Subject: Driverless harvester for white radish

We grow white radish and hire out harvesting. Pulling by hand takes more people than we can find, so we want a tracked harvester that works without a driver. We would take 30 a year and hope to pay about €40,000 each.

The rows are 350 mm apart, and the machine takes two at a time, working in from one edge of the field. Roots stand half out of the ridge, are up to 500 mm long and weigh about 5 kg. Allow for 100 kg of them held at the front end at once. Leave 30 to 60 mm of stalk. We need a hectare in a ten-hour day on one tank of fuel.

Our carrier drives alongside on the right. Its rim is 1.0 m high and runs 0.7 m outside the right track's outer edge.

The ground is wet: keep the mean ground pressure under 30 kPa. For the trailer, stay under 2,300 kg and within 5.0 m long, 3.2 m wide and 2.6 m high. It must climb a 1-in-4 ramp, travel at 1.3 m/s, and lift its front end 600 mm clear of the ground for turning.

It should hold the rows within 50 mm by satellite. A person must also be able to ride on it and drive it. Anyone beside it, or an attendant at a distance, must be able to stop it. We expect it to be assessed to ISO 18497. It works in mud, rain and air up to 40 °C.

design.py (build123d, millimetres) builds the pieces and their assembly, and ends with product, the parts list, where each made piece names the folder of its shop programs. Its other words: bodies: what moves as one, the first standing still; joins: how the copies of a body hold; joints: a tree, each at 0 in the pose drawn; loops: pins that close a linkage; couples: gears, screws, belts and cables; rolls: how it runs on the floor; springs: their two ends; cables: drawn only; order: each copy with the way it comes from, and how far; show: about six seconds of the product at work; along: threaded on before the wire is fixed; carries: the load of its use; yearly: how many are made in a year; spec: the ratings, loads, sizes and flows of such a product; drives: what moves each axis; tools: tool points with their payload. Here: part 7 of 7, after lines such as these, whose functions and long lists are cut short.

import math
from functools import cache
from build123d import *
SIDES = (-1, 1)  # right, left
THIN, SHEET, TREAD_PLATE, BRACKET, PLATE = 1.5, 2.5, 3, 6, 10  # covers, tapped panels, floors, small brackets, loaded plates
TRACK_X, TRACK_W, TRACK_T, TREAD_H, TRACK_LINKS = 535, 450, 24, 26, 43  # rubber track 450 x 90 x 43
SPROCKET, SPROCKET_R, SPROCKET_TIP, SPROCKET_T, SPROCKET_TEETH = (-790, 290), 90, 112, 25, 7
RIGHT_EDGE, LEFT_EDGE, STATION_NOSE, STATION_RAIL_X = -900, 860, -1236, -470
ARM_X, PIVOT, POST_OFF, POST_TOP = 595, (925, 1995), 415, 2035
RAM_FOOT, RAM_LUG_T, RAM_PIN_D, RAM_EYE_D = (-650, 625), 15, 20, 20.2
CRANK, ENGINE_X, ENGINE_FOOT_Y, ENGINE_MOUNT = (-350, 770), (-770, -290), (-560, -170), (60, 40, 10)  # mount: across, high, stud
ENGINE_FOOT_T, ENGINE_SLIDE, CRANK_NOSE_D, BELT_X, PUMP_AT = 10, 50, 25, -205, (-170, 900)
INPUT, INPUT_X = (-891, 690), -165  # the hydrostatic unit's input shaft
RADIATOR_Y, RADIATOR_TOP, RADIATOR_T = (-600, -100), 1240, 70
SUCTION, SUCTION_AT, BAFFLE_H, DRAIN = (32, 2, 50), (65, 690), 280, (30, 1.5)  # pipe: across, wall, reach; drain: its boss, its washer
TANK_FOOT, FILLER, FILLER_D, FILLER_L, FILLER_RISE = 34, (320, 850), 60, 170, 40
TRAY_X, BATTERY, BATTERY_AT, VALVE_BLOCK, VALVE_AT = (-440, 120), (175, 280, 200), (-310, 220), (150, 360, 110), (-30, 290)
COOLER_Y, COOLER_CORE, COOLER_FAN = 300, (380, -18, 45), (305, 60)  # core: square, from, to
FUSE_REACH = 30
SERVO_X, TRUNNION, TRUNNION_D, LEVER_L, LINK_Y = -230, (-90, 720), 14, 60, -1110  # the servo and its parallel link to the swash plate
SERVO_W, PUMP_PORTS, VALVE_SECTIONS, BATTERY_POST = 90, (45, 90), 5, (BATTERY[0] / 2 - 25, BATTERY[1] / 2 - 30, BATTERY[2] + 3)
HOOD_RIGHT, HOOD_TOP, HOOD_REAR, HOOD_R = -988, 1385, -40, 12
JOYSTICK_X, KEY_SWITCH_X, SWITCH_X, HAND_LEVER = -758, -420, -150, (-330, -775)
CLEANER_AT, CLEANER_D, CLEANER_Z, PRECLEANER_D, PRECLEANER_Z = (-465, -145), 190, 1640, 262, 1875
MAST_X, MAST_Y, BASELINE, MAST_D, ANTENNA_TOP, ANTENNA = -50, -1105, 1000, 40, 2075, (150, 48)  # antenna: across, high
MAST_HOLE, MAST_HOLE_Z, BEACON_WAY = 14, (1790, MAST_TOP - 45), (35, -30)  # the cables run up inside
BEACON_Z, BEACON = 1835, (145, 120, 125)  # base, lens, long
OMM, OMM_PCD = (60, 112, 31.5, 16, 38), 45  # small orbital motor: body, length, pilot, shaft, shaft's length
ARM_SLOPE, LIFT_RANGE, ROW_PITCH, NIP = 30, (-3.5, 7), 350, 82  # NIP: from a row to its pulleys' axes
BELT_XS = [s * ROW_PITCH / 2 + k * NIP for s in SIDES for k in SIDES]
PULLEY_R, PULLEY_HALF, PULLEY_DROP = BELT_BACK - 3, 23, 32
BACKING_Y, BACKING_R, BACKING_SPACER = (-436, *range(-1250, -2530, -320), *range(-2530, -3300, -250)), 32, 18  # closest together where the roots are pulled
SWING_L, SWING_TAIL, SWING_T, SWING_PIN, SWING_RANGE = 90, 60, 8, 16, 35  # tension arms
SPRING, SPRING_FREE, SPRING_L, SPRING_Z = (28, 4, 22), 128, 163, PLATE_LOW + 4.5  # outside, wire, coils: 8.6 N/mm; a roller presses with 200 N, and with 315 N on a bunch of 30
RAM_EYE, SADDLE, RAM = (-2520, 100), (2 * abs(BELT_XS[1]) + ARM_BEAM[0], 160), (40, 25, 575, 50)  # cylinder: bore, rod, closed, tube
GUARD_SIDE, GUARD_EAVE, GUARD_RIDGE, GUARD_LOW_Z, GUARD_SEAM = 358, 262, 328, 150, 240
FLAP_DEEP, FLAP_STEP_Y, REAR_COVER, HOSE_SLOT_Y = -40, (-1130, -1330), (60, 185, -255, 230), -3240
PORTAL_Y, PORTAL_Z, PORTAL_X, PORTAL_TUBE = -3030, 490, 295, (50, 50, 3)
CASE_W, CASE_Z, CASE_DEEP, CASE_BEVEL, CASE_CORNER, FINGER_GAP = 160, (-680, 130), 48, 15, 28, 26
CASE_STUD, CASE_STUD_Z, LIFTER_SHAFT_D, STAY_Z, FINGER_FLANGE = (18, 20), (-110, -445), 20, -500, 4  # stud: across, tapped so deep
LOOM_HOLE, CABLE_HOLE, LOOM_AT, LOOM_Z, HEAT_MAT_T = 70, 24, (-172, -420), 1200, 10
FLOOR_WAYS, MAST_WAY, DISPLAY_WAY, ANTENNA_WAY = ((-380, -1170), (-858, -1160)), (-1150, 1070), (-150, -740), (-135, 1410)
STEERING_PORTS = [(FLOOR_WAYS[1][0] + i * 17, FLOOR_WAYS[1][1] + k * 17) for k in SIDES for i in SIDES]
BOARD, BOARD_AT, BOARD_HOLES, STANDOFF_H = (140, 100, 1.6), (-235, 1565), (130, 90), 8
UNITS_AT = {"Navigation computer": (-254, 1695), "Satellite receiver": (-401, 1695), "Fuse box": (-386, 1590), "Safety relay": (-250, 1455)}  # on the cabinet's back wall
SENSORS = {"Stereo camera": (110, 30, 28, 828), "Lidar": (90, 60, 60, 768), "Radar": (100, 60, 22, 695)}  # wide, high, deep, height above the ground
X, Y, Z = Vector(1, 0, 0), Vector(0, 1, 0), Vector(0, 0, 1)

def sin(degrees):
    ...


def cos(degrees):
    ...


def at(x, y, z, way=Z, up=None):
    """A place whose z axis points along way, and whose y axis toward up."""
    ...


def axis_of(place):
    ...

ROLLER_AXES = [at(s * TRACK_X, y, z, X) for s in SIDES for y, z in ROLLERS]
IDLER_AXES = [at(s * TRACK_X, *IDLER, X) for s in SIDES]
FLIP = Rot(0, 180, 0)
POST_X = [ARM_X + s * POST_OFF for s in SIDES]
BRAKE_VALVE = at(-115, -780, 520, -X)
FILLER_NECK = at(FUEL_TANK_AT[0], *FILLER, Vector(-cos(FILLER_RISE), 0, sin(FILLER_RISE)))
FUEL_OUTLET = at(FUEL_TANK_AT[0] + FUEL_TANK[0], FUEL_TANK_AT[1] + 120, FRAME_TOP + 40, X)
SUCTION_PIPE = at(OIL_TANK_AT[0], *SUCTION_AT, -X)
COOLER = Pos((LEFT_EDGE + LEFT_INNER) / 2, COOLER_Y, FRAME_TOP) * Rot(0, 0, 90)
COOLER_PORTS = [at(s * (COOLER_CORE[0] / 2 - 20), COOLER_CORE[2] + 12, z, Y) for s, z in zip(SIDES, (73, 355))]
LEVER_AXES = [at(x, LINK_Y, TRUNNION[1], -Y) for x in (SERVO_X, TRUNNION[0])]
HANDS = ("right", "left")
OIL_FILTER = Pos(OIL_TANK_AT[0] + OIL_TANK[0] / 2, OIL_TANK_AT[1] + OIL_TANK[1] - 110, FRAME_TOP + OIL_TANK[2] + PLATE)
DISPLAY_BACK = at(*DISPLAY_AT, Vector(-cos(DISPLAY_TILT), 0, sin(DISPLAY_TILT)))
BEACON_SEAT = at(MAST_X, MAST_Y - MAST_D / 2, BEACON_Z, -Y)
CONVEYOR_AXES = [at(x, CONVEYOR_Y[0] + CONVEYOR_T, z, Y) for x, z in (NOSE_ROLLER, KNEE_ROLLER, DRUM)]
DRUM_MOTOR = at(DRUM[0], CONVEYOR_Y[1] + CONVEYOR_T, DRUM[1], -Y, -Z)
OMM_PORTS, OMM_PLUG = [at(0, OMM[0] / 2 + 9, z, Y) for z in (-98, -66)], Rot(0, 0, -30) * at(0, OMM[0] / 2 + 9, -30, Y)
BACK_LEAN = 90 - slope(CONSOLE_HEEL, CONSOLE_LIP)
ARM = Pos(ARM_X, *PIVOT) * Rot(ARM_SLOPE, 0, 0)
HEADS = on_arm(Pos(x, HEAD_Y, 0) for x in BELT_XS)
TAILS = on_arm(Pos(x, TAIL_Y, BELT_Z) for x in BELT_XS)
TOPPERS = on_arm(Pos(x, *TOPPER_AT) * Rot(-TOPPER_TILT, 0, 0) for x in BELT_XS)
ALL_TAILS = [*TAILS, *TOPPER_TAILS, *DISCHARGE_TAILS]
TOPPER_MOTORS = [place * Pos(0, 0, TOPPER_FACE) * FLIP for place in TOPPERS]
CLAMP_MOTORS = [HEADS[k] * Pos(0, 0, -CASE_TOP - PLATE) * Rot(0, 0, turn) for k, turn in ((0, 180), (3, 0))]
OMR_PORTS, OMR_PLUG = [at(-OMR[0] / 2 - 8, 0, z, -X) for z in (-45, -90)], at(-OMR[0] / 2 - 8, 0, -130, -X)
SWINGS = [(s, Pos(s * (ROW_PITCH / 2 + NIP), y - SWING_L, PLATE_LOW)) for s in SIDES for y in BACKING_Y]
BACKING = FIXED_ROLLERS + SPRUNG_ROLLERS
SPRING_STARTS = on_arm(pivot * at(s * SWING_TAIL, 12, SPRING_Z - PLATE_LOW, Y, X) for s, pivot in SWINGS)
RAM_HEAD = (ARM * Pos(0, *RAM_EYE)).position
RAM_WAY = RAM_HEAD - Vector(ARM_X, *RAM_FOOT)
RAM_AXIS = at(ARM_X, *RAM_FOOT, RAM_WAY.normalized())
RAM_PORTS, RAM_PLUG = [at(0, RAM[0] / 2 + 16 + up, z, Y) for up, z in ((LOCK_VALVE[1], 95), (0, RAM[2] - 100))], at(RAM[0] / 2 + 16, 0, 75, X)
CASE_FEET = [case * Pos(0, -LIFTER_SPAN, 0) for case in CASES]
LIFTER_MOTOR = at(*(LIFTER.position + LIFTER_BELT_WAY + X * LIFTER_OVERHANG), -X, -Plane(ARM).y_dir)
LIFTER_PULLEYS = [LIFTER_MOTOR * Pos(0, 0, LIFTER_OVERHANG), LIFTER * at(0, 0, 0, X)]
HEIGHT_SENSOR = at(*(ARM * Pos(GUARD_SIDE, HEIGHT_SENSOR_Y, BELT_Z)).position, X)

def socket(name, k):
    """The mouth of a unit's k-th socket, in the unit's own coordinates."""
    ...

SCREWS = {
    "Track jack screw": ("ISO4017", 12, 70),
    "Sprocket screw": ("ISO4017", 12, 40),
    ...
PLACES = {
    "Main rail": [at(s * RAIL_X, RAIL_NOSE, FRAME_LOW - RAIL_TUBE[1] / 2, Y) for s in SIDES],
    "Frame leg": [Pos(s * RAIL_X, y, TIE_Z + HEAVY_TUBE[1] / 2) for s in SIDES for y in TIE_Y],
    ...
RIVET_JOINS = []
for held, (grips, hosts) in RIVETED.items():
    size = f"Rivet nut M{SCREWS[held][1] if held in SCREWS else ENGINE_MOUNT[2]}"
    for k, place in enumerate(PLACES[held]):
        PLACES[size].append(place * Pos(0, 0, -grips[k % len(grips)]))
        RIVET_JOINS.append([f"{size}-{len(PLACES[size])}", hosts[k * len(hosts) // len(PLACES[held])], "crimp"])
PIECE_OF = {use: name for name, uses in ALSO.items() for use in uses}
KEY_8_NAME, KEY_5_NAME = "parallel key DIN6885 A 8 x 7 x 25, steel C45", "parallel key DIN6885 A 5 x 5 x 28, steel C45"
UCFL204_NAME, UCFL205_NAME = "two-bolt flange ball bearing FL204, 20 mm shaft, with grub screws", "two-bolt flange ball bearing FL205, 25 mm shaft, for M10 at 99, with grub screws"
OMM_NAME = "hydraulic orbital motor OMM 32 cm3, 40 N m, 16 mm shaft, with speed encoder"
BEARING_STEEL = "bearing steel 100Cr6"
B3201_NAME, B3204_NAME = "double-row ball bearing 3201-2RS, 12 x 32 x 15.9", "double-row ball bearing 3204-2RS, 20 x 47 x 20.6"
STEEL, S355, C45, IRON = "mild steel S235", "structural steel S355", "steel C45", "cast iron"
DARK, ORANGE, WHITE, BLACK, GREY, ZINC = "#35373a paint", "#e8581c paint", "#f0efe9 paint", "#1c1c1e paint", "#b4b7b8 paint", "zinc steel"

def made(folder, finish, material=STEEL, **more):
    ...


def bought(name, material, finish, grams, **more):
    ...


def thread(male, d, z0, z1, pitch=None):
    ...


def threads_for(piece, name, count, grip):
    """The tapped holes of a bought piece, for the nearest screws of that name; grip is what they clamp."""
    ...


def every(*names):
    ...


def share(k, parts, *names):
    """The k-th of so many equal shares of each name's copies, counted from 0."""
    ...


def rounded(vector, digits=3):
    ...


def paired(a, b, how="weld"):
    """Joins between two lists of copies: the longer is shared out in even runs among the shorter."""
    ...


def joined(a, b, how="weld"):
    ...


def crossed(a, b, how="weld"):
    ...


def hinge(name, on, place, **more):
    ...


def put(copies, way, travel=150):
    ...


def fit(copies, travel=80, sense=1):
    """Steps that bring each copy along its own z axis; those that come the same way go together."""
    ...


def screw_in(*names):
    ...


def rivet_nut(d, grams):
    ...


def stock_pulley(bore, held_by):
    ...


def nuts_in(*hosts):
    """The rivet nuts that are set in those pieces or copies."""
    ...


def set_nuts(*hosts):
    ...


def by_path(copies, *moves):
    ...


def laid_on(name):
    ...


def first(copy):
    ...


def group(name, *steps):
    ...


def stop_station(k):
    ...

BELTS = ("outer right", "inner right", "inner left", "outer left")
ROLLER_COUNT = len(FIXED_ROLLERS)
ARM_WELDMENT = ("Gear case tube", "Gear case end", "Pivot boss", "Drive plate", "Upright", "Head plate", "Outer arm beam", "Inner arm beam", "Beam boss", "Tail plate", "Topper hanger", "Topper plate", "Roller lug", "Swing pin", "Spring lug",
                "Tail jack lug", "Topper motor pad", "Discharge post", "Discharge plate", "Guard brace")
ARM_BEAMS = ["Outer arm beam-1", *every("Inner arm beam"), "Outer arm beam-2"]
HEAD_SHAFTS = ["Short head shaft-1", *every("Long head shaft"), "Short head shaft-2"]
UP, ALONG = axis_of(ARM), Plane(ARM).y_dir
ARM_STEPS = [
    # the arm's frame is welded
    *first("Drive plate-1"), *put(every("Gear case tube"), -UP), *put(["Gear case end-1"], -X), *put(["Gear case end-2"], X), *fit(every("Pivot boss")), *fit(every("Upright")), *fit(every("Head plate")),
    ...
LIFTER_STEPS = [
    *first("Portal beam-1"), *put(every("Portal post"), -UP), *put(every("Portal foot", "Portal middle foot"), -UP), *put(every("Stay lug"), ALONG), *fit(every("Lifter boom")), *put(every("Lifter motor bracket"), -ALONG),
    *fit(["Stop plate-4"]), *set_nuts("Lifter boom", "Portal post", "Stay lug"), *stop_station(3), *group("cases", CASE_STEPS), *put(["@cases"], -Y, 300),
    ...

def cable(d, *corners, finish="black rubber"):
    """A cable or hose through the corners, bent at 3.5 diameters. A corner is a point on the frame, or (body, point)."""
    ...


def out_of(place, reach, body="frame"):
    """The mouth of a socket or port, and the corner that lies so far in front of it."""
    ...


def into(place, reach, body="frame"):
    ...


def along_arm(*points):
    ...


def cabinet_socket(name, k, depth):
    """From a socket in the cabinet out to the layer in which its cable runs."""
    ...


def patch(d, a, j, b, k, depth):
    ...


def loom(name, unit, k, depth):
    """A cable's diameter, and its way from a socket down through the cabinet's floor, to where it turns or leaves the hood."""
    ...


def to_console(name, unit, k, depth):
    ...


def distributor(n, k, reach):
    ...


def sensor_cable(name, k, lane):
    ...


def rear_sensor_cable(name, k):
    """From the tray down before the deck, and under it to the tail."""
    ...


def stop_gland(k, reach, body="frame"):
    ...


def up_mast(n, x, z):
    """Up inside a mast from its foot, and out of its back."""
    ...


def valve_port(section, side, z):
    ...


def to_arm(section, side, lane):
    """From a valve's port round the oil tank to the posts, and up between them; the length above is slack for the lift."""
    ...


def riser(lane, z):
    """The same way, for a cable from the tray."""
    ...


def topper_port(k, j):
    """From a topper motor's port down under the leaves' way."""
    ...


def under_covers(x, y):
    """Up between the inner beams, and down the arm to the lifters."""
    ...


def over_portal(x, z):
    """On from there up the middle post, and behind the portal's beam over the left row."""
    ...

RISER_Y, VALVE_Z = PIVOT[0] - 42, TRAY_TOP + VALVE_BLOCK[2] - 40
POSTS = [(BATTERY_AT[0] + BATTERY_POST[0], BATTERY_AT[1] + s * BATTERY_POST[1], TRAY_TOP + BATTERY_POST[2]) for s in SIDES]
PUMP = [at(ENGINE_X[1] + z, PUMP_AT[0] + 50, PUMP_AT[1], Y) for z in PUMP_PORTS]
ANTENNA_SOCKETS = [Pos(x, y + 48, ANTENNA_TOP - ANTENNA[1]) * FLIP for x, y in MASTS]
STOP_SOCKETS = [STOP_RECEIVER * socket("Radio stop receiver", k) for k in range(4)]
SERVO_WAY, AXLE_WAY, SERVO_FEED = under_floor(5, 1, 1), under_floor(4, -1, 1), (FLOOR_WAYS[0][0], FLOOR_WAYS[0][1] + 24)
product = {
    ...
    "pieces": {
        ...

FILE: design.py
        "Case stud": made("case_stud", WHITE, threads=[thread(False, 8, CASE_DEEP - THIN, CASE_DEEP - THIN - CASE_STUD[1])]),
        "Tine rail": made("tine_rail", WHITE),
        "Lifter shaft": made("lifter_shaft", "bare steel", C45),
        "Lifter shaft pin": bought("spring pin ISO8752 6 x 40", "spring steel", "blackened steel", 6),
        "Lifter bearing housing": bought(UCFL204_NAME, IRON, GREY, 420),
        "Lifter bearing insert": bought(UCFL204_NAME, BEARING_STEEL, "bright steel", 130),
        "Finger drive pulley": made("finger_drive_pulley", "aluminium", "aluminium 6061-T6"),
        "Finger idler": made("finger_idler", "aluminium", "aluminium 6061-T6"),
        "Finger bearing inner ring": bought(B3201_NAME, BEARING_STEEL, "bright steel", 18),
        "Finger bearing outer ring": bought(B3201_NAME, BEARING_STEEL, "bright steel", 40),
        "Finger idler spacer": made("finger_idler_spacer", ZINC),
        "Finger idler nut": {"bought": "ISO7040 M12"},
        "Finger belt": bought("toothed lifter belt 8M, 1480 x 18, with 20 hinged tines, joined by a hinge pin", "rubber", "#26221f rubber", 900, flexible=True),
        "Outer lifter cover": made("outer_lifter_cover", WHITE),
        "Inner lifter cover": made("inner_lifter_cover", WHITE),
        "Lifter motor": bought(OMM_NAME, IRON, BLACK, 2000, threads=threads_for("Lifter motor", "Lifter motor screw", 3, BRACKET)),
        "Lifter motor shaft": bought(OMM_NAME, "alloy steel 42CrMo4", "bare steel", 230, threads=[thread(False, 6, OMM[4], OMM[4] - 16)]),
        "Lifter motor key": bought(KEY_5_NAME, C45, "bare steel", 3),
        "Lifter motor pulley": stock_pulley(OMM[3], "keyway"),
        "Lifter shaft pulley": stock_pulley(LIFTER_SHAFT_D, "pin hole"),
        "Lifter belt": bought("carbon-corded toothed belt 8M, 1080 x 21", "TPU", "black rubber", 110, flexible=True),
        "Cabinet": made("cabinet", "#dcdcd4 paint"),
        "Cabinet end": made("cabinet_end", "#dcdcd4 paint"),
        "Cabinet rim": made("cabinet_rim", "#dcdcd4 paint"),
        "Cabinet lid": made("cabinet_lid", "#dcdcd4 paint"),
        "Cabinet seal": bought("self-adhesive EPDM foam strip 10 x 6", "foam", "black rubber", 12),
        "Loom grommet": bought("push-in rubber grommet for a 70 mm hole", "rubber EPDM", "black rubber", 9),
        "Cable grommet": bought("push-in rubber grommet for a 24 mm hole", "rubber EPDM", "black rubber", 3),
        "Cable entry plate": bought("push-in membrane cable entry plate for a 70 mm hole, IP65", "rubber EPDM", "black rubber", 42),
        "Antenna lead seal": bought("push-in membrane grommet for a 24 mm hole, IP67", "rubber EPDM", "black rubber", 6),
        "Navigation computer": bought("fanless navigation computer with CAN and outside radio aerial, 12 V 30 W", "aluminium 6063-T6", "black anodised", 1100),
        "Satellite receiver": bought("dual-antenna RTK receiver with inertial unit, 12 V 4 W", "aluminium 6063-T6", "#2d4a78 paint", 420),
        "Fuse box": bought("fuse and relay box 12 V 80 A: blade fuses, 70 A main relay, 40 A starter relay, isolated 12 V 12 A converter", "PA6", "black plastic", 520),
        "Safety relay": bought("two-channel safety relay with 30 A contactor and watchdog input, 12 V", "PA6", "yellow plastic", 480),
        "Board standoff": bought("brass standoff M3, 8 high, male and female", "brass C360", "brass", 2, threads=[thread(True, 3, -STANDOFF_H, -STANDOFF_H - 4), thread(False, 3, 0, -6)]),
        "Valve driver board": made("valve_driver_board", "green", "FR4"),
        "Sensor distributor": bought("sealed bus distributor, M12 sockets, 12 V 8 A", "PA6", "black plastic", 260),
        "Radio stop receiver": bought("radio emergency stop receiver, two channels, IP67, 12 V 3 W, with inputs for three stop stations", "PA6", "yellow plastic", 280),
        "Height sensor": bought("ultrasonic height sensor, 100 to 1000 mm, with CAN, IP67, 12 V 1 W", "PBT-GF30", "black plastic", 170),
        "Sensor plate": made("sensor_plate", BLACK),
        "Stereo camera": bought("stereo camera, IP65, 12 V 4 W", "aluminium 6063-T6", "black anodised", 150, threads=threads_for("Stereo camera", "Sensor screw", 2, TREAD_PLATE)),
        "Lidar": bought("solid-state lidar, 70 degrees, IP67, 12 V 9 W", "aluminium A380", "black anodised", 500, threads=threads_for("Lidar", "Sensor screw", 2, TREAD_PLATE)),
        "Radar": bought("77 GHz radar with CAN, IP67, 12 V 3 W", "PBT-GF30", "black plastic", 180, threads=threads_for("Radar", "Sensor screw", 2, TREAD_PLATE)),
        "Rivet nut M4": rivet_nut(4, 1),
        "Rivet nut M5": rivet_nut(5, 1.4),
        "Rivet nut M6": rivet_nut(6, 3.1),
        "Rivet nut M8": rivet_nut(8, 4.6),
        "Rivet nut M10": rivet_nut(10, 6.9),
        **{name: {"bought": f"{standard} M{d}x{length}"} for name, (standard, d, length) in SCREWS.items() if name not in PIECE_OF},
    },
    "bodies": {
        "frame": ["Main rail-1"],
        **{f"roller {k + 1}": share(k, 12, "Roller axle", "Roller bearing inner ring", "Roller seal sleeve", "Road wheel", "Road wheel nut") for k in range(12)},
        **{f"{side} idler": share(k, 2, "Idler wheel", "Idler bearing outer ring", "Idler seal case") for k, side in enumerate(HANDS)},
        **{f"{side} track": share(k, 2, "Transaxle half shaft", "Sprocket", "Sprocket screw") for k, side in enumerate(HANDS)},
        "engine": ["Engine crankshaft-1", *share(0, 2, "Main pulley", "Main pulley key", "Main pulley set screw")],
        "transaxle input": ["Transaxle input shaft-1", *share(1, 2, "Main pulley", "Main pulley key", "Main pulley set screw")],
        "speed servo": ["Lever servo shaft-1", *share(0, 2, "Speed lever", "Lever pin", "Link pin")],
        "swash plate": ["Transaxle trunnion-1", *share(1, 2, "Speed lever", "Lever pin", "Link pin")],
        "speed link": every("Speed link", "Link bush"),
        "conveyor": every("Drum tube", "Drum stub", "Drum hub", "Drum bearing insert", "Conveyor motor shaft", "Drum key"),
        "nose roller": ["Conveyor roller-1"], "knee roller": ["Conveyor roller-2"],
        "arm lift": [*every(*ARM_WELDMENT, "Pivot bush", "Swing washer", "Swing nut", "Tension spring", "Head bearing housing", "Head bearing screw", "Motor plate", "Motor plate screw", "Clamp motor", "Clamp motor screw",
                            "Tail stud", "Tail bearing inner ring", "Tail bearing nut", "Tail stud nut", "Tail slider", "Tail jack screw", "Tail jack nut", "Clamp belt", "Discharge belt", "Topper motor", "Topper motor screw", "Topping belt", "Saddle", "Cylinder head lug", "Saddle screw",
                            "Right lower guard", "Left lower guard", "Upper guard", "Side flap", "Flap hinge pin half", "Flap hinge socket half", "Flap screw", "Upper middle cover", "Lower middle cover", "Guard screw", "Guard side screw",
                            "Rear cover", "Rear cover screw", "Portal foot", "Portal middle foot", "Portal post", "Portal beam", "Portal screw", "Lifter boom", "Lifter stay", "Lifter motor bracket", "Lifter spine",
                            "Lifter cap", "Leaf guide", "Bearing pad", "Case stud", "Boom screw", "Stay screw", "Lifter bearing housing", "Lifter bearing screw", "Finger bearing inner ring", "Finger idler spacer", "Finger idler screw", "Finger idler nut", "Finger belt",
                            "Outer lifter cover", "Inner lifter cover", "Lifter cover screw", "Lifter motor", "Lifter motor screw", "Lifter belt",
                            "Lifter motor plate", "Motor slide screw", "Motor slide nut", "Stay lug", "Tine rail", "Height sensor", "Height sensor screw"), *share(2, 3, "Sensor distributor", "Distributor screw"),
                     *share(3, 4, "Stop plate", "Emergency stop box", "Emergency stop button", "Stop box screw"),
                     *nuts_in("Gear case tube", "Outer arm beam", "Inner arm beam", "Guard brace", "Left lower guard", "Lifter boom", "Lifter spine", "Portal post", "Stay lug"),
                     *share(0, 2, "Backing bearing inner ring", "Backing spacer", "Backing screw"), *share(1, 2, "Cylinder pin", "Cylinder pin nut")],
        "cylinder barrel": every("Lift cylinder barrel"), "lift cylinder": every("Lift cylinder rod"),
        **{f"{belt} clamp belt": [HEAD_SHAFTS[k], *share(k, 4, "Head bearing insert", "Drive pulley", "Drive pulley key", "Drive pulley set screw", "Gear", "Gear key", "Gear set screw"),
                                 *(share(k // 3, 2, "Clamp motor shaft", "Clamp motor key") if k % 3 == 0 else [])] for k, belt in enumerate(BELTS)},
        **{f"{belt} knife": [*share(k, 4, "Topper motor shaft", "Knife pulley key", "Knife pulley", "Knife pulley screw", "Knife pulley washer", "Disc knife", "Knife screw"), *([f"Knife shim-{k // 2 + 1}"] if k % 2 else [])] for k, belt in enumerate(BELTS)},
        **{f"tail pulley {k + 1}": share(k, len(ALL_TAILS), "Tail pulley", "Tail bearing outer ring") for k in range(len(ALL_TAILS))},
        **{f"tension arm {k + 1}": [f"Tension arm-{k + 1}", *share(ROLLER_COUNT + k, len(BACKING), "Backing bearing inner ring", "Backing spacer", "Backing screw")] for k in range(ROLLER_COUNT)},
        **{f"backing roller {k + 1}": share(k, len(BACKING), "Backing roller", "Backing bearing outer ring") for k in range(len(BACKING))},
        "leaf lifters": [*every("Lifter motor shaft", "Lifter motor key", "Lifter motor pulley"), "Lifter pulley set screw-1"],

        "lifter shaft": [*every("Lifter shaft", "Lifter shaft pin", "Lifter bearing insert", "Finger drive pulley", "Finger pulley set screw", "Lifter shaft pulley"), "Lifter pulley set screw-2"],
        **{f"finger idler {k + 1}": share(k, 4, "Finger idler", "Finger bearing outer ring") for k in range(4)},
    },
    "joins": [
        *joined("Frame leg", "Main rail"), *paired(every("Frame leg"), every("Track tie") * 2), *crossed(every("Track beam plate"), every("Track tie")),
        *[join for k in range(2) for join in crossed(share(k, 2, "Roller housing"), share(k, 2, "Track beam plate"))], *joined("Jack lug", "Track beam plate"),
        *crossed(every("Cross member", "Post beam", "Tail member"), every("Main rail", "Right edge rail")), *crossed(every("Cross member", "Post beam"), every("Left edge rail")),
        ["Station rail-1", "Cross member-1", "weld"], *crossed(every("Nose member"), every("Station rail", "Right edge rail")), *crossed(every("Engine bearer"), every("Cross member")[:2]),
        *joined("Axle mount", "Main rail"), *joined("Axle strut", "Axle mount"), *crossed(every("Axle strut"), ["Track tie-1"]),
        *crossed(every("Door post", "Door rest arm"), every("Right edge rail")), *joined("Door outrigger", "Door post"), *paired(every("Rear floor leg", "Front floor leg"), every("Right edge rail", "Station rail") * 2), *paired(every("Rear floor leg", "Front floor leg"), every("Floor bearer")),
        *joined("Step cheek", "Step plate"), *crossed(every("Step rung"), every("Step cheek")), *joined("Tie-down eye", "Right edge rail"),
        *crossed(every("Deck bearer", "Deck sill"), every("Post beam", "Tail member")), *joined("Arm post", "Post beam"), *joined("Post head", "Arm post"), *joined("Post tie", "Arm post"),
        *crossed(every("Post strut"), ["Post tie-1", "Left edge rail-1", "Conveyor leg-3", "Conveyor leg-4"]), *crossed(every("Post brace"), ["Arm post-1", "Cross member-3"]), *paired(every("Conveyor leg"), ["Cross member-2", "Cross member-3", "Left edge rail-1", "Left edge rail-1"]), *crossed(every("Cylinder foot lug", "Torque stay lug"), ["Cross member-1"]),
        *joined("Roller bearing outer ring", "Roller housing", "press"), *joined("Idler bearing outer ring", "Idler wheel", "press"), *joined("Roller seal case", "Roller housing", "press"), *joined("Idler seal case", "Idler wheel", "press"),
        *[join for tank in ("Fuel", "Oil") for join in (*joined(f"{tank} tank right wall", f"{tank} tank left wall"), *crossed(every(f"{tank} tank end"), every(f"{tank} tank right wall", f"{tank} tank left wall")))],
        *joined("Battery frame", "Equipment tray"), *joined("Filler neck", "Fuel tank right wall"), *paired(every("Fuel outlet"), every("Fuel tank left wall", "Fuel tank right wall")), *joined("Filler cap", "Filler neck", "press"), *joined("Link bush", "Speed link", "press"),
        *joined("Lever pin", "Speed lever", "press"), *crossed(every("Filter ring", "Suction pipe"), every("Oil tank right wall")), *crossed(every("Oil tank baffle", "Drain boss"), every("Oil tank left wall")),
        *joined("Tank cover post", "Fuel tank right wall"), ["Tank breather-1", "Fuel outlet-2", "press"], *joined("Battery fuse", "Battery", "clamp"),
        *crossed(every("Hood back", "Side console cleat"), every("Hood front")), *joined("Heat mat", "Hood front", "glue"), *crossed(every("Hood rib"), every("Hood front", "Hood back")), *crossed(every("Door rear rim", "Door front rim"), every("Door skin", "Door sill", "Door inner frame")), *joined("Grab handle", "Door front rim"),
        *crossed(every("Grab handle foot"), every("Grab handle", "Door front rim")),
        *crossed(every("Upper mesh", "Lower mesh", "Screen ribs"), every("Door skin")), *joined("Inner mesh", "Door inner frame"),
        *joined("Door hinge pin half", "Door outrigger"), *joined("Door hinge socket half", "Door rear rim"), *joined("Foot tread", "Step panel"),
        *joined("Console back", "Console shell"), *crossed(every("Console lug", "Console bead", "Rail shelf"), every("Console shell")),
        *crossed(every("Hand rail"), every("Console back", "Rail shelf", "Rail brace")), *joined("Rail brace", "Console back"), *paired(every("Stop plate"), ["Hand rail-1", "Conveyor rear rail-1", "Arm post-2", "Portal beam-1"]), *joined("Side console wall", "Side console"), *joined("Precleaner bowl", "Air cleaner", "clamp"),
        *paired(every("Mast lug"), every("Front mast", "Rear mast")), *paired(every("Mast plug"), every("Front mast", "Rear mast")), *joined("Beacon plate", "Front mast"),
        *crossed(every("Conveyor bed", "Conveyor nose bed"), every("Conveyor front rail", "Conveyor rear rail")), *crossed(every("Drum stub", "Drum hub"), every("Drum tube")), *joined("Catch pad", "Conveyor rear rail", "glue"),
        *crossed(every("Gear case end", "Drive plate"), every("Gear case tube")), *joined("Pivot boss", "Gear case end"), *joined("Pivot bush", "Pivot boss", "press"), *joined("Upright", "Drive plate"), *joined("Head plate", "Upright"),
        *[join for name in ("Head plate", "Tail plate", "Topper hanger") for join in paired(every(name), ARM_BEAMS)], *joined("Topper plate", "Topper hanger"), *joined("Topper motor pad", "Topper plate"),
        *joined("Tail jack lug", "Tail plate"), *paired(every("Tail jack lug"), ARM_BEAMS), *joined("Discharge post", "Drive plate"), *joined("Discharge plate", "Discharge post"), *joined("Guard brace", "Outer arm beam"),
        *paired(every("Beam boss"), every("Inner arm beam") + ARM_BEAMS), *joined("Roller lug", "Inner arm beam"), *paired(every("Backing spacer"), every("Roller lug", "Tension arm")), *joined("Swing pin", "Outer arm beam"), *joined("Spring lug", "Outer arm beam"),
        *joined("Backing bearing outer ring", "Backing roller", "press"), *joined("Tail bearing outer ring", "Tail pulley", "press"), *joined("Finger bearing outer ring", "Finger idler", "press"), *joined("Lifter shaft pin", "Lifter shaft", "press"),
        *joined("Cylinder head lug", "Saddle"), *joined("Flap hinge pin half", "Upper guard"), *joined("Flap hinge socket half", "Side flap"),
        *paired(every("Portal post"), every("Portal foot", "Portal middle foot")), *crossed(every("Portal post", "Lifter boom", "Lifter motor bracket"), every("Portal beam")),
        *joined("Stay lug", "Portal middle foot"), *[join for name in ("Lifter cap", "Bearing pad", "Case stud") for join in joined(name, "Lifter spine")], *paired(every("Leaf guide"), every("Lifter spine")[::3]), *joined("Tine rail", "Case stud"),
        *joined("Cabinet end", "Cabinet"), *crossed(every("Cabinet rim"), every("Cabinet", "Cabinet end")), *joined("Cabinet seal", "Cabinet lid", "glue"), *RIVET_JOINS,
        # Grommets are squeezed in and hold by their lips
        *paired(every("Cable entry plate", "Loom grommet", "Cable grommet", "Antenna lead seal"), ["Cabinet-1", "Hood front-1", "Console back-1", "Floor-1", "Floor-1", "Console shell-1", "Console back-1", "Side console-1", "Cabinet-1"], "press"),
    ],
    "joints": [
        *[hinge(f"{side} track", "frame", at(s * TRACK_X, *SPROCKET, X)) for s, side in zip(SIDES, HANDS)],
        *[hinge(f"{side} idler", "frame", place) for place, side in zip(IDLER_AXES, HANDS)],
        *[hinge(f"roller {k + 1}", "frame", place) for k, place in enumerate(ROLLER_AXES)],
        hinge("engine", "frame", at(BELT_X, *CRANK, X)), hinge("transaxle input", "frame", at(BELT_X, *INPUT, X)),
        hinge("speed servo", "frame", LEVER_AXES[0], range=[-30, 30]), hinge("swash plate", "frame", LEVER_AXES[1]), hinge("speed link", "speed servo", PLACES["Speed link"][0]),
        hinge("conveyor", "frame", CONVEYOR_AXES[2]), hinge("nose roller", "frame", CONVEYOR_AXES[0]), hinge("knee roller", "frame", CONVEYOR_AXES[1]),
        hinge("arm lift", "frame", at(ARM_X, *PIVOT, -X), range=list(LIFT_RANGE)), hinge("cylinder barrel", "frame", at(ARM_X, *RAM_FOOT, X)),
        {"name": "lift cylinder", "type": "slide", "on": "cylinder barrel", "moves": "lift cylinder", "at": rounded(RAM_HEAD), "axis": rounded(RAM_WAY.normalized(), 6), "range": [round(RAM[2] - RAM_WAY.length), round(RAM[2] + 400 - RAM_WAY.length)]},
        *[hinge(f"{belt} clamp belt", "arm lift", place) for belt, place in zip(BELTS, HEADS)], *[hinge(f"{belt} knife", "arm lift", place) for belt, place in zip(BELTS, TOPPERS)],
        *[hinge(f"tail pulley {k + 1}", "arm lift", place) for k, place in enumerate(ALL_TAILS)],
        *[hinge(f"tension arm {k + 1}", "arm lift", ARM * pivot * Rot(0, 90 + 90 * s, 0), range=[0, SWING_RANGE]) for k, (s, pivot) in enumerate(SWINGS)],
        *[hinge(f"backing roller {k + 1}", "arm lift" if k < ROLLER_COUNT else f"tension arm {k - ROLLER_COUNT + 1}", place) for k, place in enumerate(BACKING)],
        hinge("leaf lifters", "arm lift", at(*LIFTER_PULLEYS[0].position, X)), hinge("lifter shaft", "arm lift", LIFTER_PULLEYS[1]),
        *[hinge(f"finger idler {k + 1}", "arm lift", at(*place.position, X)) for k, place in enumerate(CASE_FEET)],
    ],
    "loops": [
        {"between": ["speed link", "swash plate"], "at": rounded(PLACES["Link pin"][1].position), "axis": [0, 1, 0]},
        {"between": ["lift cylinder", "arm lift"], "at": rounded(RAM_HEAD), "axis": [1, 0, 0]},
    ],
    "couples": [
        *[{"follows": f"{side} idler", "drive": f"{side} track", "between": [f"Idler wheel-{k + 1}", f"Sprocket-{k + 1}"], "belt": f"Track-{k + 1}"} for k, side in enumerate(HANDS)],
        *[{"follows": f"roller {k + 1}", "drive": f"{HANDS[k // 6]} track", "between": [f"Road wheel-{2 * k + 1}", f"Sprocket-{k // 6 + 1}"], "belt": f"Track-{k // 6 + 1}"} for k in range(12)],
        {"follows": "transaxle input", "drive": "engine", "between": ["Main pulley-2", "Main pulley-1"], "belt": "Main belt-1"},
        *[{"follows": name, "drive": "conveyor", "between": [f"Conveyor roller-{k + 1}", "Drum tube-1"], "belt": "Conveyor belt-1"} for k, name in enumerate(("nose roller", "knee roller"))],
        *[{"follows": f"{BELTS[k]} clamp belt", "drive": f"{BELTS[d]} clamp belt", "ratio": -1, "between": [f"Gear-{k + 1}", f"Gear-{d + 1}"]} for k, d in ((1, 0), (2, 3))],
        *[{"follows": f"tail pulley {k + 1}", "drive": f"{belt} clamp belt", "between": [f"Tail pulley-{k + 1}", f"Drive pulley-{2 * k + 1}"], "belt": f"Clamp belt-{k + 1}"} for k, belt in enumerate(BELTS)],
        *[{"follows": f"tail pulley {k + 9}", "drive": f"{belt} clamp belt", "between": [f"Tail pulley-{k + 9}", f"Drive pulley-{2 * k + 2}"], "belt": f"Discharge belt-{k + 1}"} for k, belt in enumerate(BELTS)],
        *[{"follows": f"tail pulley {k + 5}", "drive": f"{belt} knife", "between": [f"Tail pulley-{k + 5}", f"Knife pulley-{k + 1}"], "belt": f"Topping belt-{k + 1}"} for k, belt in enumerate(BELTS)],
        *[{"follows": f"backing roller {k + 1}", "drive": f"{BELTS[b]} clamp belt", "between": [f"Backing roller-{k + 1}", f"Drive pulley-{2 * b + 1}"], "belt": f"Clamp belt-{b + 1}"}
          for k, b in enumerate(belt for belt in (1, 2, 0, 3) for _ in BACKING_Y)],
        {"follows": "lifter shaft", "drive": "leaf lifters", "between": ["Lifter shaft pulley-1", "Lifter motor pulley-1"], "belt": "Lifter belt-1"},
        *[{"follows": f"finger idler {k + 1}", "drive": "lifter shaft", "between": [f"Finger idler-{k + 1}", f"Finger drive pulley-{k + 1}"], "belt": f"Finger belt-{k + 1}"} for k in range(4)],
    ],
    "springs": [
        *[{"copy": f"Tension spring-{k + 1}", "from": [f"tension arm {k + 1}", rounded(start.position)], "to": ["arm lift", rounded((start * Pos(0, 0, SPRING_L)).position)]} for k, start in enumerate(SPRING_STARTS)],
    ],
    "drives": [
        *[{"joint": f"{side} track", "by": ["Transaxle case-1", f"Transaxle half shaft-{k + 1}"], "rated": 1000, "peak": 1600, "speed": 860, "brake": True} for k, side in enumerate(HANDS)],
        {"joint": "engine", "by": ["Engine block-1", "Engine crankshaft-1"], "rated": 103, "peak": 118, "speed": 14400},
        {"joint": "speed servo", "by": ["Lever servo case-1", "Lever servo shaft-1"], "rated": 20, "peak": 35, "speed": 90},
        {"joint": "conveyor", "by": ["Conveyor motor-1", "Conveyor motor shaft-1"], "rated": 40, "peak": 57, "speed": 600},
        {"joint": "arm lift", "by": ["Lift cylinder barrel-1", "Lift cylinder rod-1"], "rated": 19000, "peak": 19000, "speed": 4, "brake": True},  # at the 100 bar of its relief valve; the load-holding valve on the barrel is its brake
        # Motors in series share 145 bar: rated with all of them loaded, peak with one stalled. The belts run at 0.84 m/s.
        *[{"joint": f"{BELTS[k]} clamp belt", "by": share(k // 3, 2, "Clamp motor", "Clamp motor shaft"), "rated": 100, "peak": 200, "speed": 735} for k in (0, 3)],
        *[{"joint": f"{belt} knife", "by": share(k, 4, "Topper motor", "Topper motor shaft"), "rated": 15, "peak": 50, "speed": 735} for k, belt in enumerate(BELTS)],
        {"joint": "leaf lifters", "by": every("Lifter motor", "Lifter motor shaft"), "rated": 40, "peak": 57, "speed": 1200},
    ],
    # Supply: 12 V from the 80 Ah battery, which the engine's 60 A alternator charges by a 16 mm2 lead to the starter's stud.
    #   Starting: battery to starter and block, 35 mm2, 250 A. All else, 42 A at most, comes through the 60 A fuse on the post and 10 mm2 to the fuse box's 70 A main relay.
    #   The key switch carries only the coils of the main and the starter relay, 0.4 A. The starter cable (4 mm2) takes that relay to the solenoid, and excites the alternator.
    #   Computing rail, 12 V 12 A, from the fuse box's converter: computer, receiver, screen, and by the three distributors joystick, switch, hand lever, governor, height sensor,
    #     radar, lidar and camera ahead and astern, and all encoders.
    #   Fan rail, 12 V 10 A: the oil cooler's fan has its own fuse and cable (2.5 mm2).
    #   Drive rail, 12 V 20 A, through the safety relay's 30 A contactor, a cable to each: valve driver board 13.5 A, speed servo 4 A, the transaxle's brake release valve 1.5 A, fuel solenoid 1 A.
    #   The relay is held, on two channels, by the four stop buttons (the three outside by way of the radio stop receiver), by the attendant's radio stop, and by the computer's watchdog.
    #   When it drops the valves centre, the servo is dead, the transaxle's bypass opens and its springs close the brakes, and the engine stops.
    # The valve driver board takes CAN from the computer, and switches nine outputs of 1.5 A: lift up, lift down, clamp belts, topper, lifters and conveyor
    #   on the valve block; left and right on the steering valve; the beacon. The speed servo and the governor have their own drivers, on CAN.
    # Oil: tank, 32 mm suction hose (0.8 m/s), pump (38 L/min), valve block, and back through cooler and filter. The two clamp motors lie in series, and so do the four topper motors.
    #   L/min: clamp belts 12, topper 4, lifters 6.5, conveyor 3, steering 2, lift 8. The inlet spills the rest at 12 bar over the highest load, 160 bar at most. The lift's own relief valve opens at 100 bar.
    #   Heat: 0.8 kW with the valves shut, 5.5 kW at full work, which the cooler sheds 22 K over the air; 40 K with every motor stalled.
    "cables": [
        # battery
        cable(11, POSTS[0], (-247, 110, 830), (-310, 0, 990), (-262, -300, 1000), (-262, -620, 900), (-400, -620, 820), (-400, -560, 820), finish="red rubber"),
        cable(11, POSTS[1], (-247, 330, 840), (-310, 60, 840), (-310, -60, 730), (-350, -130, 730), (-350, -215, 730)),
        cable(8, (-640, -577.5, 990), (-640, -620, 990), (-440, -620, 820), (-440, -560, 820), finish="red rubber"),  # alternator
        cable(*loom("plus", "Fuse box", 2, 92), (POSTS[0][0] + FUSE_REACH, 110, 860), (POSTS[0][0] + FUSE_REACH, 110, POSTS[0][2] - 3), finish="red rubber"),
        cable(*loom("minus", "Fuse box", 3, 82), (-205, 330, 860), (-205, 330, POSTS[1][2] - 6), (POSTS[1][0] + 9, 330, POSTS[1][2] - 6)),
        # in the cabinet
        patch(5, "Fuse box", 1, "Navigation computer", 5, 100), patch(7, "Fuse box", 0, "Safety relay", 2, 114), patch(7, "Safety relay", 0, "supply", 0, 90),
        patch(5, "Navigation computer", 6, "Satellite receiver", 0, 78), patch(5, "Navigation computer", 0, "CAN", 0, 78), patch(5, "Navigation computer", 1, "Safety relay", 1, 100),
        # to the console, the masts and the screen
        cable(*to_console("console", "Navigation computer", 4, 88), (-330, -1180, 1100), *distributor(0, 3, 150)[::-1]),
        cable(*to_console("key", "Fuse box", 6, 72), (KEY_SWITCH_X, -1150, 1260), *into(PLACES["Key switch"][0] * Pos(0, 0, -30) * FLIP, 40)),
        cable(*loom("screen", "Navigation computer", 3, 98)[:-1], (*DISPLAY_WAY, LOOM_Z - 7), (*DISPLAY_WAY, 1450), *into(DISPLAY_BACK * Pos(85, -40, 0) * FLIP, 30)),
        cable(*to_console("dash stop", "Safety relay", 7, 78), (-300, -1125, 1300), (-450, -1075, 1350), (-800, -1062, 1362), *stop_gland(0, 88)),
        cable(*to_console("steering", "steering", 0, 72), (-300, -1145, 1170), (RIGHT_EDGE + 140, -1145, 1170)),
        cable(*to_console("beacon", "beacon", 0, 62), (-172, MAST_WAY[0] - 4, MAST_WAY[1]), (-70, MAST_WAY[0] - 4, MAST_WAY[1]), *up_mast(0, -5, MAST_HOLE_Z[0]), (MAST_X + 36, MAST_Y + 30, BEACON_Z - 30), *into(BEACON_SEAT * Pos(*BEACON_WAY, TREAD_PLATE) * FLIP, 25)),
        cable(*to_console("antenna", "Satellite receiver", 3, 108), (-158, MAST_WAY[0] + 4, MAST_WAY[1]), (-70, MAST_WAY[0] + 4, MAST_WAY[1]), *up_mast(0, 5, MAST_HOLE_Z[1]), ANTENNA_SOCKETS[0].position),
        cable(5, *cabinet_socket("Satellite receiver", 1, 116), (-226, *ANTENNA_WAY), (-80, *ANTENNA_WAY), *up_mast(1, 0, MAST_HOLE_Z[1]), ANTENNA_SOCKETS[1].position),
        cable(5, *distributor(0, 0, 200), *into(PLACES["Joystick"][0] * Pos(0, 0, -55) * FLIP * Rot(0, -80, 0) * Pos(-12, 0, 27), 60)),
        cable(5, *distributor(0, 1, 260), (SWITCH_X - 60, -1150, 1340), *into(PLACES["Lifter switch"][0] * Pos(0, 0, -30) * FLIP, 22)),
        cable(5, *distributor(0, 2, 200), (LOOM_AT[0], -1130, LOOM_Z - 20), (LOOM_AT[0], -950, LOOM_Z - 20), *into(PLACES["Hand lever"][0] * Pos(0, 0, -45) * FLIP, 60)),
        *[sensor_cable(name, 8 - k, k - 1) for k, name in enumerate(SENSORS)],
        cable(5, *SERVO_WAY[0], (*SERVO_WAY[1:], 790), (SERVO_X, -1150, 810), (SERVO_X, -1170, TRUNNION[1] + SERVO_W / 2)),
        cable(*to_console("servo", "Safety relay", 6, 86), (*SERVO_FEED, 1080), (*SERVO_FEED, 840), (SERVO_X + 25, -1152, 840), (SERVO_X + 25, -1152, TRUNNION[1] + SERVO_W / 2)),
        cable(5, *AXLE_WAY[0], (*AXLE_WAY[1:], 620), (-330, -950, 420), (-150, -900, 400), (-70, -860, 400)),
        # to the engine, the valves and the arm
        cable(*loom("fuel solenoid", "Safety relay", 5, 93), (-300, -490, 960), (-410, -490, 960)),
        cable(*loom("starter", "Fuse box", 5, 84), (-215, -450, 990), (-350, -515, 915), (-350, -515, 865)),
        cable(*loom("brake", "Safety relay", 4, 100), (-135, -560, 950), (-135, -560, 480), (-150, -740, 480), *into(BRAKE_VALVE, 35)),
        cable(*loom("valves", "valves", 0, 62), (-150, 146, 980), (-150, 146, VALVE_Z + 22.5)),
        cable(*loom("tray", "Navigation computer", 2, 108), (-172, 470, 900), *distributor(1, 8, 80)[::-1]),
        cable(*loom("fan", "Fuse box", 4, 100), (-185, 100, 1060), (600, COOLER_Y, 1060), *into(COOLER * Pos(0, COOLER_CORE[2] + COOLER_FAN[1] / 2, (COOLER_CORE[0] + COOLER_FAN[0]) / 2 + 4), 100)),
        cable(*loom("stops", "Safety relay", 3, 107), (-159, 200, 1000), (-159, 535, 900), *into(STOP_SOCKETS[3], 160)),
        cable(5, *out_of(STOP_SOCKETS[0], 160), (-440, 625, 900), (-440, 625, 1150), (-600, 625, 1150), *stop_gland(1, 40)),
        cable(5, *out_of(STOP_SOCKETS[1], 84), (-100, 780, 700), (POST_X[1] + 68, 780, 700), *stop_gland(2, 300)),
        cable(5, *out_of(STOP_SOCKETS[2], 104), *riser(-16, 720), *over_portal(-17, PORTAL_Z + 8), *along_arm((PORTAL_X, PORTAL_Y + 35, PORTAL_Z - 84)), *stop_gland(3, 30, "arm lift")),
        *[rear_sensor_cable(name, 5 + k) for k, name in enumerate(SENSORS)],
        cable(5, *distributor(1, 0, 260), (-325, 0, 900), (-325, -60, 800), (-315, -195, 770)),
        cable(5, *distributor(1, 1, 450), (100, 540, 1080), (800, 640, 1100), *into(DRUM_MOTOR * OMM_PLUG, 40)),
        cable(5, *distributor(1, 2, 420), (100, 330, 1030), (190, -10, 900), (530, -280, 720), (530, -500, 700), *into(RAM_AXIS * RAM_PLUG, 40, "cylinder barrel")),
        cable(8, *distributor(1, 3, 140), *riser(0, 740), *distributor(2, 4, 110)[::-1]),
        cable(5, *distributor(2, 5, 70), *over_portal(-11, PORTAL_Z - 8), *along_arm((PORTAL_X, PORTAL_Y + 45, 370), (GUARD_SIDE + 20, PORTAL_Y + 30, 290)), *into(HEIGHT_SENSOR * socket("Height sensor", 0), 25, "arm lift")),
        *[cable(5, *distributor(2, k, 110), *into(motor * OMR_PLUG, 50, "arm lift")) for k, motor in zip((8, 0), CLAMP_MOTORS)],
        *[cable(5, *distributor(2, j, 35), *along_arm((x - 30, -490, -70), (x - 30, -490, 110)), *into(motor * OMM_PLUG, 22, "arm lift")) for j, x, motor in zip((7, 6, 2, 1), BELT_XS, TOPPER_MOTORS)],
        cable(5, *distributor(2, 3, 50), *under_covers(16, HOSE_SLOT_Y + 20), *into(LIFTER_MOTOR * OMM_PLUG, 30, "arm lift")),
        cable(5, *distributor(1, 4, 340), (-268, 0, 990), (-268, -260, 975), (-280, -465, 935), (-410, -465, 935)),  # governor
        # air (a hose with moulded elbows), fuel and coolant
        cable(50, (*CLEANER_AT, HOOD_TOP - 25), (*CLEANER_AT, 1295), (CLEANER_AT[0], -490, 1295), (CLEANER_AT[0], -490, CRANK[1] + 370)),
        cable(9, *out_of(FUEL_OUTLET * Pos(0, 0, 24), 66), (-450, 60, 850), (-300, 10, 965), (-290, -80, 985), (-240, -200, 1040), (-240, -510, 990), (-410, -510, 990)),
        *[cable(34, (RIGHT_EDGE + RADIATOR_T - 10, CRANK[0], z), (x, CRANK[0], z)) for x, z in ((ENGINE_X[0] + 45, 1205), (ENGINE_X[0] + 20, 614))],
        # oil
        cable(42, *out_of(SUCTION_PIPE * Pos(0, 0, SUCTION[2]), 105), *into(PUMP[1], 185)),
        cable(18, *out_of(PUMP[0], 160), (-190, 20, 720), *into(at(VALVE_AT[0] - 30, VALVE_AT[1] - VALVE_BLOCK[1] / 2 - 12, VALVE_Z, -Y), 85)),
        cable(20, *out_of(at(VALVE_AT[0] + 30, VALVE_AT[1] - VALVE_BLOCK[1] / 2 - 12, VALVE_Z, -Y), 120), (620, -22, VALVE_Z), *into(COOLER * COOLER_PORTS[0], 163)),
        cable(20, *out_of(COOLER * COOLER_PORTS[1], 110), *into(OIL_FILTER * at(48, 0, 32, X), 150)),
        *[cable(12, *valve_port(0, s, 862 - 12 * s), (180, -50, 862 - 12 * s), (ARM_X + 20 * s, -300, 780 - 12 * s), *into(RAM_AXIS * port, 74 + 24 * s, "cylinder barrel")) for s, port in zip(SIDES, RAM_PORTS)],
        *[cable(13, *valve_port(1, s, 950 - 15 * s), (VALVE_AT[0] + 30 * s, (DRUM_MOTOR * port).position.Y, 950 - 15 * s), *into(DRUM_MOTOR * port, 245 + 15 * s)) for s, port in zip(SIDES, OMM_PORTS)],
        *[cable(13, *to_arm(2, s, 48 * s), *under_covers(48 * s, HOSE_SLOT_Y - 12 * s), *into(LIFTER_MOTOR * port, 61 + 12 * s, "arm lift")) for s, port in zip(SIDES, OMM_PORTS[::-1])],
        *[cable(13, *to_arm(3, s, 75 * s), *along_arm((75 * s, -420, -140), (BELT_XS[k], -501, -110)), *topper_port(k, 0)[1::-1]) for s, k in zip(SIDES, (0, 3))],
        *[cable(13, *topper_port(k, j), *topper_port(k + 1, j)[::-1]) for k, j in enumerate((1, 0, 1))],
        *[cable(16, *to_arm(4, s, 120 * s), *into(motor * OMR_PORTS[1], 83, "arm lift")) for s, motor in zip(SIDES, CLAMP_MOTORS)],
        cable(16, *[("arm lift", (motor * OMR_PORTS[0]).position) for motor in CLAMP_MOTORS]),
        *[cable(11, *out_of(at(VALVE_AT[0] + VALVE_BLOCK[0] / 2 + 12, VALVE_AT[1] + 18 * s, VALVE_Z, X), 90 + 9 * s), (147 + 9 * s, 60, 610), (147 + 9 * s, -560, 610), (147 + 9 * s, -800 - 9 * s, 860), (-700 + 20 * s, -800 - 9 * s, 860), (x, y, 800 - 20 * s), (x, y, 1108))
          for s, (x, y) in zip(SIDES, STEERING_PORTS[3::-2])],
        *[cable(11, (x, y, 1108), (x, y, 700 + 9 * s), (-670, y + 15, 600), (-650, y + 15, 400), (-480, y + 15, 400), (-330, -1000 - 15 * s, 490), (-250, -900 - 15 * s, 480), (-110, -900 - 15 * s, 480))
          for s, (x, y) in zip(SIDES, STEERING_PORTS[2::-2])],
    ],
    "order": [
        # the main frame is welded
        *first("Track tie-1"), *put(["Frame leg-1", "Frame leg-3"], Z), *put(every("Main rail"), Z), *put(["Frame leg-2", "Frame leg-4"], -Z), *put(["Track tie-2"], -Z),
        *put(["Track beam plate-2"], -X), *put(["Track beam plate-1"], -X), *put(["Track beam plate-3"], X), *put(["Track beam plate-4"], X),
        *put(share(0, 2, "Roller housing"), -X, 200), *put(share(1, 2, "Roller housing"), X, 200), *put(every("Jack lug"), Y, 200), *put(every("Axle mount"), -Y), *put(every("Axle strut"), -Z),
        *put(every("Cross member", "Post beam", "Tail member"), Z), *put(every("Right edge rail"), -X), *put(every("Left edge rail"), X), *put(every("Station rail", "Engine bearer"), Z), *put(every("Nose member"), Z),
        *put(every("Rear floor leg", "Front floor leg", "Conveyor leg", "Arm post", "Deck bearer", "Deck sill", "Cylinder foot lug", "Torque stay lug"), Z), *put(every("Floor bearer"), Z), *put(every("Post head"), Z, 200),
        *put(every("Post tie"), Y), *put(every("Post brace"), X), *put(every("Post strut"), -Y, 80), *put(every("Tie-down eye"), -Z),
        *put(every("Door post"), Z), *put(every("Door outrigger", "Door rest arm"), -X), *put(every("Door hinge pin half"), -Y), *fit(["Stop plate-3"]),
        *set_nuts("Cross member", "Tail member", "Right edge rail", "Left edge rail", "Engine bearer", "Rear floor leg", "Front floor leg", "Floor bearer", "Deck bearer", "Deck sill", "Arm post", "Door rest arm"),
        *group("step", first("Step plate-1"), put(every("Step cheek"), -X), put(every("Step rung"), -X)), *put(["@step"], -X), *screw_in("Step screw"), *fit(every("Step nut"), 30),
        # rollers and idlers
        *put(share(0, 2, "Roller axle"), -X, 300), *put(share(1, 2, "Roller axle"), X, 300),
        *[step for pair in zip(every("Roller bearing inner ring", "Roller seal sleeve"), every("Roller bearing outer ring", "Roller seal case")) for step in fit(list(pair))], *fit(every("Road wheel"), 90), *fit(every("Road wheel nut"), 40),
        *[step for k in range(2) for step in (
            *group(f"idler {k + 1}", first(f"Idler wheel-{k + 1}"), put(share(k, 2, "Idler axle"), X), *[fit(share(j, 4, "Idler bearing inner ring", "Idler bearing outer ring")) for j in (2 * k, 2 * k + 1)],
                   *[fit(share(j, 4, "Idler seal sleeve", "Idler seal case")) for j in (2 * k, 2 * k + 1)], fit(share(k, 2, "Idler spacer"))),
            *put([f"@idler {k + 1}"], Y, 300))],
        *fit(every("Take-up block")), *fit(every("Idler nut"), 40), *screw_in("Track jack screw"),
        # transmission, engine and tanks
        *put(every("Transaxle case", "Transaxle half shaft", "Transaxle input shaft", "Transaxle trunnion"), -Y, 300), *[step for k, s in enumerate(SIDES * 2) for step in by_path(share(k, 4, "Transaxle screw"), Y * 40, X * s * 30, -Z * 400)],
        *put(every("Engine mount"), Z, 40), *put(every("Engine block", "Engine crankshaft"), Z, 900), *by_path(every("Engine nut")[::2], Z * 30, -Y * 900), *by_path(every("Engine nut")[1::2], Z * 30, Y * 700),
        *fit(every("Torque stay")), *screw_in("Torque stay screw"), *group("belt guard", first("Belt guard-1"), set_nuts("Belt guard")), *put(["@belt guard"], -X, 100), *screw_in("Belt guard screw"),
        *fit(every("Main pulley key"), 20), *put(["Main pulley-1"], X, 90), *put(["Main pulley-2"], -X, 100), *screw_in("Main pulley set screw"), *laid_on("Main belt"), *put(every("Belt guard lid"), -X, 110), *screw_in("Belt lid screw"),
        *fit(every("Gear pump")), *screw_in("Pump screw"), *put(every("Radiator"), -X), *screw_in("Radiator screw"),
        *group("fuel tank", first("Fuel tank left wall-1"), put(every("Fuel tank right wall"), Z), put(["Fuel tank end-1"], -Y), put(["Fuel tank end-2"], Y), fit(every("Filler neck", "Fuel outlet", "Tank cover post")),
               set_nuts("Tank cover post"), put(every("Tank cover"), axis_of(FILLER_NECK), 220), screw_in("Tank cover screw"), fit(every("Filler cap", "Tank breather"))),
        *put(["@fuel tank"], Z, 800), *screw_in("Fuel tank screw"),
        *group("oil tank", first("Oil tank left wall-1"), put(every("Oil tank baffle"), Z), put(every("Oil tank right wall"), Z), put(["Oil tank end-1"], -Y), put(["Oil tank end-2"], Y), fit(every("Filter ring", "Suction pipe", "Drain boss")),
               fit(every("Return filter", "Drain washer"), 160), screw_in("Filter screw", "Drain plug")),
        *put(["@oil tank"], Z, 800), *put(every("Oil cooler"), Z), *screw_in("Oil tank screw", "Cooler screw"),
        *group("tray", first("Equipment tray-1"), put(every("Battery frame"), Z), set_nuts("Equipment tray")), *put(["@tray"], Z), *screw_in("Tray screw"), *put(every("Battery", "Valve block"), Z), *put(every("Battery strap"), Z, 250), *screw_in("Battery strap screw", "Valve block screw"), *put(every("Battery fuse"), Z, 30),
        *put(["Speed lever-2"], -Y, 30), *fit(["Lever pin-2"], 35),
        *group("servo", first("Servo guard-1"), put(every("Lever servo case", "Lever servo shaft"), Y), screw_in("Servo screw"), put(["Speed lever-1"], Y), fit(["Lever pin-1"], 35)),
        *put(["@servo"], -Z, 300), *screw_in("Servo guard screw"), *group("link", first("Speed link-1"), fit(every("Link bush"), 20)), *put(["@link"], Z, 40), *fit(every("Link pin"), 20),
        *put(["Sensor distributor-2", "Radio stop receiver-1"], Z), *fit(share(1, 3, "Distributor screw"), 12), *screw_in("Stop receiver screw"),
        *[step for k in range(2) for step in (*group(f"sensors {k + 1}", first(f"Sensor plate-{k + 1}"), fit(share(k, 2, *SENSORS)), fit(share(k, 2, "Sensor screw"), 15)), *put([f"@sensors {k + 1}"], -Z, 300))],
        *screw_in("Sensor plate screw"),
        *put(["Sprocket-1"], -X), *put(["Sprocket-2"], X), *screw_in("Sprocket screw"), *laid_on("Track"), *put(every("Deck"), Z), *screw_in("Deck screw"),
        # conveyor and chute
        *group("drum", first("Drum tube-1"), fit(every("Drum stub")), fit(every("Drum hub"), 80, -1)),
        *group("conveyor", first("Conveyor bed-1"), put(every("Conveyor front rail"), -Y), put(every("Conveyor rear rail"), Y), put(every("Conveyor nose bed"), Z), fit(["Stop plate-2"]), set_nuts("Conveyor front rail", "Conveyor rear rail"), stop_station(1),
               *[put(share(k, 2, "Conveyor roller spindle", "Conveyor roller"), Z) for k in range(2)], screw_in("Conveyor roller screw"),
               put(["@drum"], X, 200), fit(every("Drum bearing housing", "Drum bearing insert")), put(every("Drum bearing nut"), X), screw_in("Drum bearing screw"),
               group("drum motor", [{"put": every("Conveyor motor", "Conveyor motor shaft")}], fit(every("Drum motor flange")), screw_in("Conveyor motor screw"), fit(every("Drum key"), 20)),
               put(["@drum motor"], Y), screw_in("Drum flange screw"), laid_on("Conveyor belt"), fit(every("Catch pad"))),
        *put(["@conveyor"], Z, 200), *fit(every("Conveyor screw"), 60), *put(every("Root ramp"), Z), *screw_in("Root ramp screw", "Ramp foot screw"), *put(every("Leaf chute"), Y, 600), *screw_in("Chute screw"),
        # hood, door and station
        *group("hood", first("Hood front-1"), put(every("Hood rib"), -Z), put(every("Hood back"), Y), put(every("Side console cleat"), -Y), set_nuts("Hood front", "Hood back"), put(every("Heat mat"), -Z)),
        *put(["@hood"], Z, 900), *screw_in("Hood screw"), *by_path(every("Service panel"), X * 30, Z * 800), *screw_in("Service panel screw"),
        *group("door", first("Door skin-1"), put(every("Upper mesh"), X), fit(every("Lower mesh")), put(every("Screen ribs"), -X), put(every("Door rear rim"), X), put(every("Door front rim"), X), put(every("Door sill"), -Z),
               put(every("Door inner frame"), X), by_path(every("Inner mesh"), -X * 30, -Z * 560, X * 200), fit(every("Grab handle foot")), fit(every("Grab handle")), put(every("Door hinge socket half"), Y), set_nuts("Door front rim")),
        *by_path(["@door"], Z * 35, -X * 200), *put(every("Latch keeper"), -Y), *by_path(every("Door latch"), X * 7, -Y * 60), *screw_in("Latch screw"),
        *fit(["Loom grommet-1"], 15), *put(every("Floor"), Z), *set_nuts("Floor"), *fit(["Loom grommet-3", "Loom grommet-4"], 15), *screw_in("Floor screw"), *group("step panel", first("Step panel-1"), put(every("Foot tread"), -X), set_nuts("Step panel")), *put(["@step panel"], -X), *screw_in("Step panel screw"),
        *put(every("Vent mesh", "Door catch", "Door guide"), -X), *fit(every("Nose panel")), *screw_in("Vent screw", "Door catch screw", "Door guide screw", "Nose panel screw"),

        *group("side console", first("Side console-1"), put(every("Side console wall"), X), set_nuts("Side console"), fit(["Cable grommet-3"], 15)), *put(["@side console"], Z, 520), *screw_in("Side console screw", "Cleat screw"),
        *group("console", first("Console shell-1"), put(every("Console lug"), -Z), put(every("Console bead"), -Y, 200), put(every("Rail shelf"), Y), put(every("Console back"), Y, 400), fit(every("Rail brace")), fit(every("Hand rail"), 100), fit(["Stop plate-1"]),
               set_nuts("Console shell", "Console back"), fit(["Loom grommet-2", "Cable grommet-1", "Cable grommet-2"], 15), by_path(every("Steering valve"), X * 30, Vector(0, -sin(BACK_LEAN), -cos(BACK_LEAN)) * 500), screw_in("Steering valve screw")),
        *put(["Sensor distributor-1"], Z), *fit(share(0, 3, "Distributor screw"), 12), *put(["@console"], Z, 520), *screw_in("Console screw"), *by_path(["Console lug screw-1"], -Z * 60, Y * 100, -Z * 600), *by_path(["Console lug screw-2"], -Z * 40, X * 400),
        *fit(every("Console hatch")), *screw_in("Hatch screw"),
        *fit(every("Joystick", "Lifter switch", "Key switch", "Hand lever")), *screw_in("Joystick screw", "Switch screw", "Hand lever screw"), *stop_station(0), *stop_station(2),
        *put(every("Seat", "Air cleaner"), Z), *screw_in("Seat screw", "Air cleaner screw"), *put(every("Precleaner bowl"), Z), *screw_in("Precleaner screw"), *put(every("Precleaner lid"), Z), *fit(every("Precleaner nut")),
        *group("display", first("Display bracket-1"), fit(every("Touch screen", "Touch screen glass")), screw_in("Display screw")), *put(["@display"], Z), *screw_in("Display bracket screw"),
        # cabinet
        *group("cabinet", first("Cabinet-1"), put(["Cabinet end-1"], -Y), put(["Cabinet end-2"], Y), put(every("Cabinet rim"), -X), set_nuts("Cabinet", "Cabinet end"), fit(every("Antenna lead seal"), 15),
               fit(every(*UNITS_AT)), screw_in("Unit screw"), fit(every("Board standoff")), fit(every("Valve driver board")), screw_in("Board screw")),
        *put(["@cabinet"], Z), *by_path(share(1, 2, "Cabinet screw"), Z * 30, -X * 130, Z * 450), *fit(share(0, 2, "Cabinet screw"), 21), *fit(every("Cable entry plate"), 15),
        *group("lid", first("Cabinet lid-1"), fit(every("Cabinet seal"), 40)), *by_path(["@lid"], -X * 3, Z * 450), *screw_in("Cabinet lid screw"),
        # masts
        *[step for k, mast in enumerate(every("Front mast", "Rear mast")) for step in (
            *group(f"mast {k + 1}", first(mast), put(share(k, 2, "Mast lug"), -Z, 400), fit(share(k, 2, "Mast plug")), fit(every("Beacon plate")) if k == 0 else []), *put([f"@mast {k + 1}"], X))],
        *screw_in("Mast screw"), *fit(every("Antenna")), *fit(every("Beacon base", "Beacon lens")), *screw_in("Beacon screw"),
        # the arm is hoisted in, and the lifters go on
        *put(every("Lift cylinder barrel", "Lift cylinder rod"), Z, 900), *by_path(["Cylinder pin-1"], -X * 80, -Y * 300),
        *group("arm", ARM_STEPS), *put(["@arm"], UP, 700), *fit(every("Pivot pin"), 140), *screw_in("Pivot pin screw"),
        *by_path(["Cylinder pin-2"], -X * 80, -UP * 400), *by_path(every("Cylinder pin nut"), X * 24, -Y * 100),
        *group("lifters", LIFTER_STEPS), *put(["@lifters"], UP, 600), *[step for k, s in zip((3, 5), SIDES) for step in by_path([f"Portal screw-{k}"], UP * 30, X * s * 70, UP * 400)],
        *fit([f"Portal screw-{k}" for k in (1, 2, 4, 6, 7, 8)], 400),
        *[step for stay in every("Lifter stay") for step in by_path([stay], UP * 45, -ALONG * 1000)], *screw_in("Stay screw"),
    ],
    "tools": [{"on": "Tail plate-2", "at": rounded((TAILS[1] * Pos(0, 60, PULLEY_DROP)).position), "payload_kg": 100}],
    "carries": [{"on": ["Seat-1"], "newtons": 1000}, {"on": ["Step rung-2"], "newtons": 1000}, {"on": ["Deck-1"], "newtons": 2000}],
    "rolls": {"along": [0, -1, 0], "wheels": [[f"{side} track", f"Sprocket-{k + 1}"] for k, side in enumerate(HANDS)], "driven_by": "right track"},
    "show": [
        {"move": {"arm lift": 6}, "seconds": 1},
        {"move": {"arm lift": -2, "speed servo": 20, "engine": 720}, "seconds": 1.5},
        {"move": {"right track": 720, "left track": 720, "outer right clamp belt": 1260, "outer left clamp belt": -1260, "leaf lifters": -1440, "conveyor": -1080, "engine": 4320,
                  **{f"{belt} knife": 1260 * (-1) ** k for k, belt in enumerate(BELTS)}}, "seconds": 3.5, "steady": True},
        {"move": {"arm lift": 0, "speed servo": 0}, "seconds": 1},
    ],
    "spec": {"grams": 2000000, "volts": 12,
             "flows": [{"of": "diesel", "bar": 0, "in": rounded((FILLER_NECK * Pos(0, 0, FILLER_L - 20)).position), "out": rounded((FUEL_OUTLET * Pos(0, 0, 15)).position), "bore": 4}]},
}
